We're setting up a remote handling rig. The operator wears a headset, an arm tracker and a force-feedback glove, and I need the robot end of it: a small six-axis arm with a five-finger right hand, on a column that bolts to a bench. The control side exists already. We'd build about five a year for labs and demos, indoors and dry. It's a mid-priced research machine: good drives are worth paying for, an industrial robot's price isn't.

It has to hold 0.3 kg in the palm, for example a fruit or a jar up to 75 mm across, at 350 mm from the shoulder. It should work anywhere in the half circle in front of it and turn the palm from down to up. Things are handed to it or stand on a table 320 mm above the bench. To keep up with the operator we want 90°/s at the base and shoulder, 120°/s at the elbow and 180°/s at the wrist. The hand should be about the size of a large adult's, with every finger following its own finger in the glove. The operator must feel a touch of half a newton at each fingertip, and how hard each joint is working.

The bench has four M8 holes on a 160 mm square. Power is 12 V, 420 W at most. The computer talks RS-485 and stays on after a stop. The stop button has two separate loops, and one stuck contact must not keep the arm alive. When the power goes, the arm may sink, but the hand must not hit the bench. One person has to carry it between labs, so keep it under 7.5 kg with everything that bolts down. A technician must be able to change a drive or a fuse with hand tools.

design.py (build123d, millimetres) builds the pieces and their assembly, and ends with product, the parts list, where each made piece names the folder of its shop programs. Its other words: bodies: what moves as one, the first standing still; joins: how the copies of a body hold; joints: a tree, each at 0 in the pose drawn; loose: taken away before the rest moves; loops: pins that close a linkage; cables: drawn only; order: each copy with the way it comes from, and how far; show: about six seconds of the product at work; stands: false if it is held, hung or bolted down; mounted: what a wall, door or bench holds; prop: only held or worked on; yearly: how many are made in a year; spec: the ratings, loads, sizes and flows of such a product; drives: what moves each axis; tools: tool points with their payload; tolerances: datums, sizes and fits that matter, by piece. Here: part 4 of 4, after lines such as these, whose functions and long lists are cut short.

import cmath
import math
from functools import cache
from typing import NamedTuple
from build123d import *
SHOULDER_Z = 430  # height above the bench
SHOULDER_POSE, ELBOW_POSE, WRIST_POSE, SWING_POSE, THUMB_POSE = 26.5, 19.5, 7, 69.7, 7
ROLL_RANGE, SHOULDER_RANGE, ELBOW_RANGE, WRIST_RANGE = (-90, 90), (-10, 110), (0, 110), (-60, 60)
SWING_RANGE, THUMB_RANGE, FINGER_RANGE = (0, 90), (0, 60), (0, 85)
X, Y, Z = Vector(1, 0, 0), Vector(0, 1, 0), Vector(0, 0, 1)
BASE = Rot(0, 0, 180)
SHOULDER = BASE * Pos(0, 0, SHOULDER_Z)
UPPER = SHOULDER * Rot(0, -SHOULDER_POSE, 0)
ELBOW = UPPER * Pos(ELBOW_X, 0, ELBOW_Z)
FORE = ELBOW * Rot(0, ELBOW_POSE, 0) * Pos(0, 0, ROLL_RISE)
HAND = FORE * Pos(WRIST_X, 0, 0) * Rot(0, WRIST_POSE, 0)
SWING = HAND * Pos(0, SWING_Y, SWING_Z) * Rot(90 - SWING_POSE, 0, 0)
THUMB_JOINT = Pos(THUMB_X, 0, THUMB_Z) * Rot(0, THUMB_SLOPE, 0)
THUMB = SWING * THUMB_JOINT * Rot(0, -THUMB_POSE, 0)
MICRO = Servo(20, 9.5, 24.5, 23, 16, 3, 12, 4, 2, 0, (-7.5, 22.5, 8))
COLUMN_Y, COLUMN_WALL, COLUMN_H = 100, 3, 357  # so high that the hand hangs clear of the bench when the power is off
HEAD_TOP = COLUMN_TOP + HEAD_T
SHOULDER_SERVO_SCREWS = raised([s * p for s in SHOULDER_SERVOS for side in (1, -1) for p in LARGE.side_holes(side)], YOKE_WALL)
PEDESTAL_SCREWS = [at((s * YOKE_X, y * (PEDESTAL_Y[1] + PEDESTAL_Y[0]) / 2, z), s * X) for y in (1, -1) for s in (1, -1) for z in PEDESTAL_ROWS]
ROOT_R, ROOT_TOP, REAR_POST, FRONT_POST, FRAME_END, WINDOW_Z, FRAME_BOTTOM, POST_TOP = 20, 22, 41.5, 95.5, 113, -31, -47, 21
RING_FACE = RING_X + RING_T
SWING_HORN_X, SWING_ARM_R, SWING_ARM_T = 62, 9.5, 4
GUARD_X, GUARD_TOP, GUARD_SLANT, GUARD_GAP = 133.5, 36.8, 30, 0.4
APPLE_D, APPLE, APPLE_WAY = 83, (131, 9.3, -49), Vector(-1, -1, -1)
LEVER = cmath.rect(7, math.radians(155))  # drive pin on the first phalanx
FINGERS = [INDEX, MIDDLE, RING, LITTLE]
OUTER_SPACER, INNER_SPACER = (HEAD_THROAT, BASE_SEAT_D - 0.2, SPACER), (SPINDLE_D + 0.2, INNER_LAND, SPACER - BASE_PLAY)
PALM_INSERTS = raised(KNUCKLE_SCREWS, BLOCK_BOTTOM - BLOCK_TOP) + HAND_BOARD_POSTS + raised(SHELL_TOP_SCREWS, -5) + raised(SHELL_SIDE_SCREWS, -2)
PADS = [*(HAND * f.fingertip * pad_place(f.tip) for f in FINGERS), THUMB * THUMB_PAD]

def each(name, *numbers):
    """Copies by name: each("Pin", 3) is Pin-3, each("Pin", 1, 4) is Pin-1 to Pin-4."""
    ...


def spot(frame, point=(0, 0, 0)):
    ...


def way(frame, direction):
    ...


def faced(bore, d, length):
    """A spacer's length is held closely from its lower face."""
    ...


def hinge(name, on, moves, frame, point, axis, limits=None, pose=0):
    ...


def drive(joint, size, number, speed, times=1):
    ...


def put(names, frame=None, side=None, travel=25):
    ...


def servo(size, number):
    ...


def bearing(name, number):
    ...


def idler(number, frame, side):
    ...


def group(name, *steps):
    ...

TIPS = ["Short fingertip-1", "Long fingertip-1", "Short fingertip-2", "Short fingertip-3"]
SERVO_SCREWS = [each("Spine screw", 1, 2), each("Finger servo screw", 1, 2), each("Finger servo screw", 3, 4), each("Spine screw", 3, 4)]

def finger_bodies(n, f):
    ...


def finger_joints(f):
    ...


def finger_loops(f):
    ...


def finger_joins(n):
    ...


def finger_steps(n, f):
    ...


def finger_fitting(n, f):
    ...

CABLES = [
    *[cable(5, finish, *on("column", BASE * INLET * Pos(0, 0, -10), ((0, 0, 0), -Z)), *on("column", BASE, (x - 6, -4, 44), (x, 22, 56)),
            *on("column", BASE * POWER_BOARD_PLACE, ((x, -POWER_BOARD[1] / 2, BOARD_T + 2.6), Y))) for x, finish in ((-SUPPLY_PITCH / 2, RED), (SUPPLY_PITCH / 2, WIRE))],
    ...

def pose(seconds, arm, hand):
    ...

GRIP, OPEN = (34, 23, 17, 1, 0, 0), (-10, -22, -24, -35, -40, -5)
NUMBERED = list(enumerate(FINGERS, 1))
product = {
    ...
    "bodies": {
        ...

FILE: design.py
        "frame": ["Open frame-1", *each("Large servo horn", 2, 4), *each("Shoulder hub", 1, 2), *each("Shoulder bearing inner ring", 1, 2), *each("Shoulder horn screw", 1, 8), "Hub dowel-1",
                  "Pinch screw-1", "Rear roll pin-1", "Front roll pin-1", "Roll washer-1", "Roll end screw-1", *each("Roll bearing inner ring", 1, 2), *each("Post screw", 1, 4)],
        "upper arm": ["Upper arm channel-1", "Large servo-4", "Rear bulkhead-1", "Front bulkhead-1", *each("Roll bearing outer ring", 1, 2), *each("Roll servo screw", 1, 4),
                      *each("Rear channel screw", 1, 4), *each("Front channel screw", 1, 4), *each("Elbow cheek", 1, 2), *each("Cheek screw", 1, 4), "Large servo horn-5",
                      *each("Elbow horn screw", 1, 8), "Idler bush-1", "Bundle clip-2", "Clip screw-1", "Clip nut-1"],
        "elbow": ["Elbow carrier-1", "Large servo-5", "Idler pin-1", "Idler screw-1", *each("Elbow servo screw", 1, 4), "Roll hub-1", *each("Hub screw", 1, 4),
                  "Forearm bearing inner ring-1", "Small servo horn-1", *each("Roll horn screw", 1, 4)],
        "forearm": ["Forearm ring-1", "Forearm bearing outer ring-1", "Bearing retainer-1", *each("Retainer screw", 1, 4), *each("Small servo", 1, 2), "Forearm near half-1",
                    "Forearm far half-1", *each("Ring screw", 1, 4), *each("Forearm servo screw", 1, 4), *each("Wrist servo screw", 1, 4), "Idler pin-2", "Idler screw-2",
                    "Forearm clip-1", "Clip screw-2", "Large insert-5"],
        "hand": ["Palm-1", "Wrist bracket-1", "Small servo horn-2", "Idler bush-2", *each("Wrist horn screw", 1, 4), *each("Heel screw", 1, 4), *each("Large insert", 1, 4),
                 *each("Small insert", 1, len(PALM_INSERTS)), "Palm pad-1", "Wrist connector-1", "Connector nut-1", "Hand board-1", *each("Hand board screw", 1, 2), "Back shell-1",
                 *each("Shell top screw", 1, 2), *each("Shell side screw", 1, 2), *each("Micro servo", 1, 5), *(s for pair in SERVO_SCREWS for s in pair), *each("Knuckle block", 1, 4),
                 *each("Knuckle screw", 1, 8), *each("Coupling pin", 1, 8)[::2], *each("Swing servo screw", 1, 2)],
        "thumb base": ["Thumb base-1", "Micro servo horn-5", *each("Swing horn screw", 1, 4), "Idler disc-1", *each("Idler disc screw", 1, 2), "Micro servo-6", *each("Thumb servo screw", 1, 4)],
        "thumb tip": ["Thumb tip-1", "Micro servo horn-6", *each("Thumb horn screw", 1, 4), "Idler disc-2", *each("Idler disc screw", 3, 4), "Force sensor-5", "Thumb pad-1"],
        **{body: names for n, f in NUMBERED for body, names in finger_bodies(n, f).items()},
        "apple": ["Apple-1"],
    },
    "joins": [
        *[[c, "Board carrier-1", "press"] for c in each("Clinch nut", 1, 4) + each("Standoff", 1, 6)], ["Clip nut-1", "Upper arm channel-1", "press"],
        *[[f"Base bearing inner ring-{k}", "Turntable-1", "press"] for k in (1, 2)], ["Disc dowel-1", "Turntable-1", "press"],
        *[[f"Shoulder cap-{k}", f"Shoulder housing-{k}", "glue"] for k in (1, 2)],
        ["Buffer-1", "Column head-1", "glue"],
        *[join for k in (1, 2) for join in ([f"Shoulder bearing inner ring-{k}", f"Shoulder hub-{k}", "press"], [f"Shoulder hub-{k}", "Open frame-1", "clamp"])],
        *[[pin, "Open frame-1", "press"] for pin in ("Hub dowel-1", "Rear roll pin-1", "Front roll pin-1")],
        ["Roll bearing outer ring-1", "Rear bulkhead-1", "press"], ["Roll bearing outer ring-2", "Front bulkhead-1", "press"],
        ["Forearm bearing inner ring-1", "Roll hub-1", "press"],  # the retainer clamps its outer ring
        *[[f"Idler bush-{k}", host, "press"] for k, host in enumerate(("Elbow cheek-2", "Wrist bracket-1"), 1)],
        *[[c, "Palm-1", "press"] for c in each("Large insert", 1, 4) + each("Small insert", 1, len(PALM_INSERTS))], ["Large insert-5", "Forearm near half-1", "press"],
        *[join for n, _ in NUMBERED for join in finger_joins(n)],
        *[[*pair, "glue"] for k, (tip, pad) in enumerate(zip(TIPS + ["Thumb tip-1"], each("Finger pad", 1, 4) + ["Thumb pad-1"]), 1)
          for pair in ((f"Force sensor-{k}", tip), (pad, f"Force sensor-{k}"), (pad, tip))], ["Palm pad-1", "Palm-1", "glue"],
    ],

    "joints": [
        hinge("base", "column", "turntable", SHOULDER, (0, 0, HEAD_TOP - SHOULDER_Z), Z, ROLL_RANGE),
        hinge("shoulder", "turntable", "frame", SHOULDER, (0, 0, 0), -Y, SHOULDER_RANGE, SHOULDER_POSE),
        hinge("upper arm roll", "frame", "upper arm", UPPER, (FRONT_POST, 0, 0), X, ROLL_RANGE),
        hinge("elbow", "upper arm", "elbow", ELBOW, (0, 0, 0), Y, ELBOW_RANGE, ELBOW_POSE),
        hinge("forearm roll", "elbow", "forearm", FORE, (RING_FACE, 0, 0), X, ROLL_RANGE),
        hinge("wrist", "forearm", "hand", HAND, (0, 0, 0), Y, WRIST_RANGE, WRIST_POSE),
        hinge("thumb swing", "hand", "thumb base", SWING, (SWING_HORN_X, 0, 0), -X, SWING_RANGE, SWING_POSE),
        hinge("thumb bend", "thumb base", "thumb tip", THUMB, (0, 0, 0), -Y, THUMB_RANGE, THUMB_POSE),
        *[joint for f in FINGERS for joint in finger_joints(f)],
        {"name": "apple", "type": "slide", "on": "hand", "moves": "apple", "at": spot(HAND, APPLE), "axis": way(HAND, APPLE_WAY), "range": [0, 115], "loose": True},
    ],
    "loops": [loop for f in FINGERS for loop in finger_loops(f)],
    "drives": [
        drive("base", "Large", 1, 90),
        drive("shoulder", "Large", 2, 90, 2),  # the figures are those of two servos: Large servo-3 drives the far hub
        drive("upper arm roll", "Large", 4, 120),
        drive("elbow", "Large", 5, 120),
        drive("forearm roll", "Small", 1, 180),
        drive("wrist", "Small", 2, 180),
        drive("thumb swing", "Micro", 5, 120),
        drive("thumb bend", "Micro", 6, 120),
        *[drive(f.name, "Micro", n, 120, abs(LEVER) / (MICRO.horn_circle / 2)) for n, f in NUMBERED],
    ],
    "tolerances": {"Outer spacer": faced(*OUTER_SPACER), "Inner spacer": faced(*INNER_SPACER)},
    "cables": CABLES,
    "tools": [{"on": "Palm-1", "at": spot(HAND, APPLE), "payload_kg": 0.3}],
    "order": [
        put("Foot-1"), put("Column shoe-1", BASE, Z), put(each("Foot screw", 1, 4), BASE, -Z),
        group("electrics", put("Board carrier-1"), put(each("Clinch nut", 1, 4), BASE, -Y, 10), put(each("Standoff", 1, 6), BASE, Y, 16), put("Power board-1", BASE, -Y),
              put(each("Carrier screw", 1, 6), BASE, -Y)),
        put("Column-1", BASE, Z), put(each("Column screw", 1, 2), BASE, X), put(each("Column screw", 3, 4), BASE, -X),
        put("@electrics", BASE, Z, COLUMN_H), put("Face panel-1", BASE, Y), put(each("Panel sleeve", 1, 4), BASE, Y), put(each("Panel screw", 1, 4), BASE, Y),
        put(["Supply socket-1", "Bus socket-1", "Stop socket-1"], BASE, -X), put(["Supply socket nut-1", *each("Signal socket nut", 1, 2)], BASE, X, 10),
        put("Gland-1", BASE, -Y), put("Gland nut-1", BASE, Y, 10),
        group("base servo", put(servo("Large", 1)), put("Servo plate-1", BASE, Z), put(each("Base servo screw", 1, 4), BASE, Z),
              put("Horn hub-1", BASE, Z), put(each("Base horn screw", 1, 4), BASE, Z), put("Coupling cross-1", BASE, Z)),
        group("head", put("Column head-1"), put("Buffer-1", BASE, Z, 10), put(bearing("Base", 1), BASE, -Z, 30), put("Turntable-1", BASE, Z, 30), put(["Outer spacer-1", "Inner spacer-1"], BASE, -Z),
              put(bearing("Base", 2), BASE, -Z), put(["Base retainer-1", "Disc dowel-1"], BASE, -Z), put(each("Base retainer screw", 1, 4), BASE, -Z),
              put("Drive disc-1", BASE, -Z), put(each("Disc screw", 1, 4), BASE, -Z), put("@base servo", BASE, -Z), put(each("Plate screw", 1, 4), BASE, -Z)),
        put("@head", BASE, Z, 100), put(each("Column screw", 5, 6), BASE, X), put(each("Column screw", 7, 8), BASE, -X),
        put("Shoulder yoke-1", BASE, Z), put(each("Yoke screw", 1, 6), BASE, Z, 60),
        *[group(f"{name} bulkhead", put(f"{name.title()} bulkhead-1"), put(bearing("Roll", k), UPPER, -X)) for k, name in ((1, "rear"), (2, "front"))],
        *[group(f"shoulder drive {k}", put(f"Shoulder hub-{k}"), put(bearing("Shoulder", k), UPPER, -side), put(servo("Large", k + 1), UPPER, side),
                put(each("Shoulder horn screw", 4 * k - 3, 4 * k), UPPER, -side), put(f"Shoulder pedestal-{k}", UPPER, -side)) for k, side in ((1, Y), (2, -Y))],
        group("frame", put("Open frame-1"), put("Hub dowel-1", UPPER, -Y), put(["Rear roll pin-1", "Front roll pin-1"], UPPER, X, 14), put("@rear bulkhead", UPPER, X, 10),
              put(servo("Large", 4), UPPER, Z, 70), put(each("Roll servo screw", 1, 4), UPPER, -X, 14), put(each("Post screw", 1, 4), UPPER, X),
              put("@shoulder drive 1", UPPER, Y), put("Stop pin-1", UPPER, -Y, 35), put("@shoulder drive 2", UPPER, -Y), put("Pinch screw-1", UPPER, Z, 35)),
        put("@frame", BASE, Z, 60),
        *[put([f"{name}-{k}" for name, places in (("Pedestal screw", PEDESTAL_SCREWS), ("Shoulder servo screw", SHOULDER_SERVO_SCREWS))
               for k, s in enumerate(places, 1) if s.position.dot(side) > 0], BASE, side, 12) for side in (X, -X)],
        put("Shoulder housing-1", BASE, Y, 60), put(each("Housing screw", 1, 2), BASE, Y), put("Shoulder cap-1", BASE, Y),
        put("Shoulder housing-2", BASE, -Y, 60), put(["Housing screw-3", "Shoulder cap-2"], BASE, -Y),
        put("@front bulkhead", UPPER, X), put("Roll washer-1", UPPER, X), put("Roll end screw-1", UPPER, X),
        group("forearm ring", put("Forearm ring-1"), put(bearing("Forearm", 1), FORE, X), put("Bearing retainer-1", FORE, X), put(each("Retainer screw", 1, 4), FORE, X)),
        group("far cheek", put("Elbow cheek-2"), put("Idler bush-1", UPPER, Y)),
        group("near half", put("Forearm near half-1"), put("Large insert-5", FORE, Y)),
        group("forearm", put("Elbow carrier-1"), put("@forearm ring", FORE, X), put("Roll hub-1", FORE, X), put(each("Hub screw", 1, 4), FORE, X),
              put(servo("Small", 1), FORE, X), put(each("Roll horn screw", 1, 4), FORE, -X),
              put(servo("Large", 5), FORE, -X, 30), put(each("Elbow servo screw", 1, 2), FORE, Y), put(each("Elbow servo screw", 3, 4), FORE, -Y),
              put("@near half", FORE, Y, 35), put(each("Ring screw", 1, 2) + each("Forearm servo screw", 1, 2), FORE, Y),
              put(servo("Small", 2), FORE, -Y, 50), put(each("Wrist servo screw", 1, 2), FORE, Y),
              put("Elbow cheek-1", FORE, Y), put(each("Elbow horn screw", 1, 8), FORE, Y), put("@far cheek", FORE, -Y), *idler(1, FORE, -Y)),
        put("@forearm", UPPER, X), put(each("Cheek screw", 1, 2), UPPER, Y), put(each("Cheek screw", 3, 4), UPPER, -Y),
        group("channel", put("Upper arm channel-1"), put("Clip nut-1", UPPER, -Y, 10)),
        put("@channel", UPPER, Z, 35),
        put(each("Rear channel screw", 1, 2) + each("Front channel screw", 1, 2), UPPER, Y), put(each("Rear channel screw", 3, 4) + each("Front channel screw", 3, 4), UPPER, -Y),
        # The finished harness is laid in with its clips and plugged to the servos; only then is the forearm closed
        put("Bundle clip-1", BASE, -Y), put("Table clip screw-1", BASE, -Y), put(["Bundle clip-2", "Forearm clip-1"], UPPER, Y), put(each("Clip screw", 1, 2), UPPER, Y),
        put("Forearm far half-1", FORE, -Y, 35), put(each("Ring screw", 3, 4) + each("Forearm servo screw", 3, 4) + each("Wrist servo screw", 3, 4), FORE, -Y),
        *[step for n, f in NUMBERED for step in finger_steps(n, f)],
        group("thumb tip", put("Thumb tip-1"), put("Force sensor-5", PADS[4], Z), put("Thumb pad-1", PADS[4], Z)),
        group("swing servo", put(servo("Micro", 5)), put("Idler disc-1", SWING, -X, 8)),
        group("bend servo", put(servo("Micro", 6)), put("Idler disc-2", THUMB, -Y, 8)),
        group("thumb", put("Thumb base-1"), put("@bend servo", SWING * THUMB_JOINT, X, 45), put(each("Thumb servo screw", 1, 2), SWING, Y, 12), put(each("Thumb servo screw", 3, 4), SWING, -Y, 12),
              put("@thumb tip", THUMB, X, 45), put(each("Thumb horn screw", 1, 4), THUMB, Y), put(each("Idler disc screw", 3, 4), THUMB, -Y),
              put("@swing servo", HAND, Z, 30), put(each("Swing horn screw", 1, 4), SWING, X, 12), put(each("Idler disc screw", 1, 2), SWING, -X, 12)),
        group("bracket", put("Wrist bracket-1"), put("Idler bush-2", HAND, Y, 10)),
        group("hand", put("Palm-1"), put(each("Large insert", 1, 4), HAND, -X), put(each("Small insert", 1, 12), HAND, Z, 30), put("Small insert-13", HAND, Y), put("Small insert-14", HAND, -Y),
              put("Wrist connector-1", HAND, -X, 10), put("Connector nut-1", HAND, X, 6), put("Palm pad-1", HAND, -Z), put("@bracket", HAND, -X), put(each("Heel screw", 1, 4), HAND, -X, 12),
              *[step for n in (2, 3, 4, 1) for step in finger_fitting(n, FINGERS[n - 1])],
              put("@thumb", HAND, -Z, 45), put(each("Swing servo screw", 1, 2), HAND, -X, 14),
              put("Hand board-1", HAND, Z), put(each("Hand board screw", 1, 2), HAND, Z)),
        put("@hand", FORE, X, 60), put(each("Wrist horn screw", 1, 4), HAND, Y), *idler(2, HAND, -Y),
        put("Back shell-1", HAND, Vector(-math.tan(math.radians(GUARD_SLANT)), 0, 1), 45), put(each("Shell top screw", 1, 2), HAND, Z), put("Shell side screw-1", HAND, Y), put("Shell side screw-2", HAND, -Y),
        put(each("Service cover", 1, 2), BASE, -Y), put(each("Cover screw", 1, 8), BASE, -Y),  # last, once the harness is plugged in
        put("Apple-1", HAND, APPLE_WAY, 90),
    ],
    "show": [
        pose(0.7, (0, 0, 0, 0, 0, 0), GRIP),
        pose(1.2, (40, 35, 0, 25, 0, -25), GRIP),
        pose(1.2, (40, 35, -45, 25, -85, 15), GRIP),
        pose(0.7, (40, 35, -45, 25, -85, 15), OPEN),
        pose(0.6, (40, 35, -45, 25, -85, 15), GRIP),
        pose(1.5, (-55, -15, 0, 35, 0, -35), GRIP),
        pose(1.1, (0, 0, 0, 0, 0, 0), (0, 0, 0, 0, 0, 0)),
    ],
    "stands": False,
    "mounted": ["Foot-1"],  # by four M8 bolts that belong to the bench
    "spec": {"grams": 6100, "volts": 12, "watts": 420},  # mass is an estimate, with column and foot
}
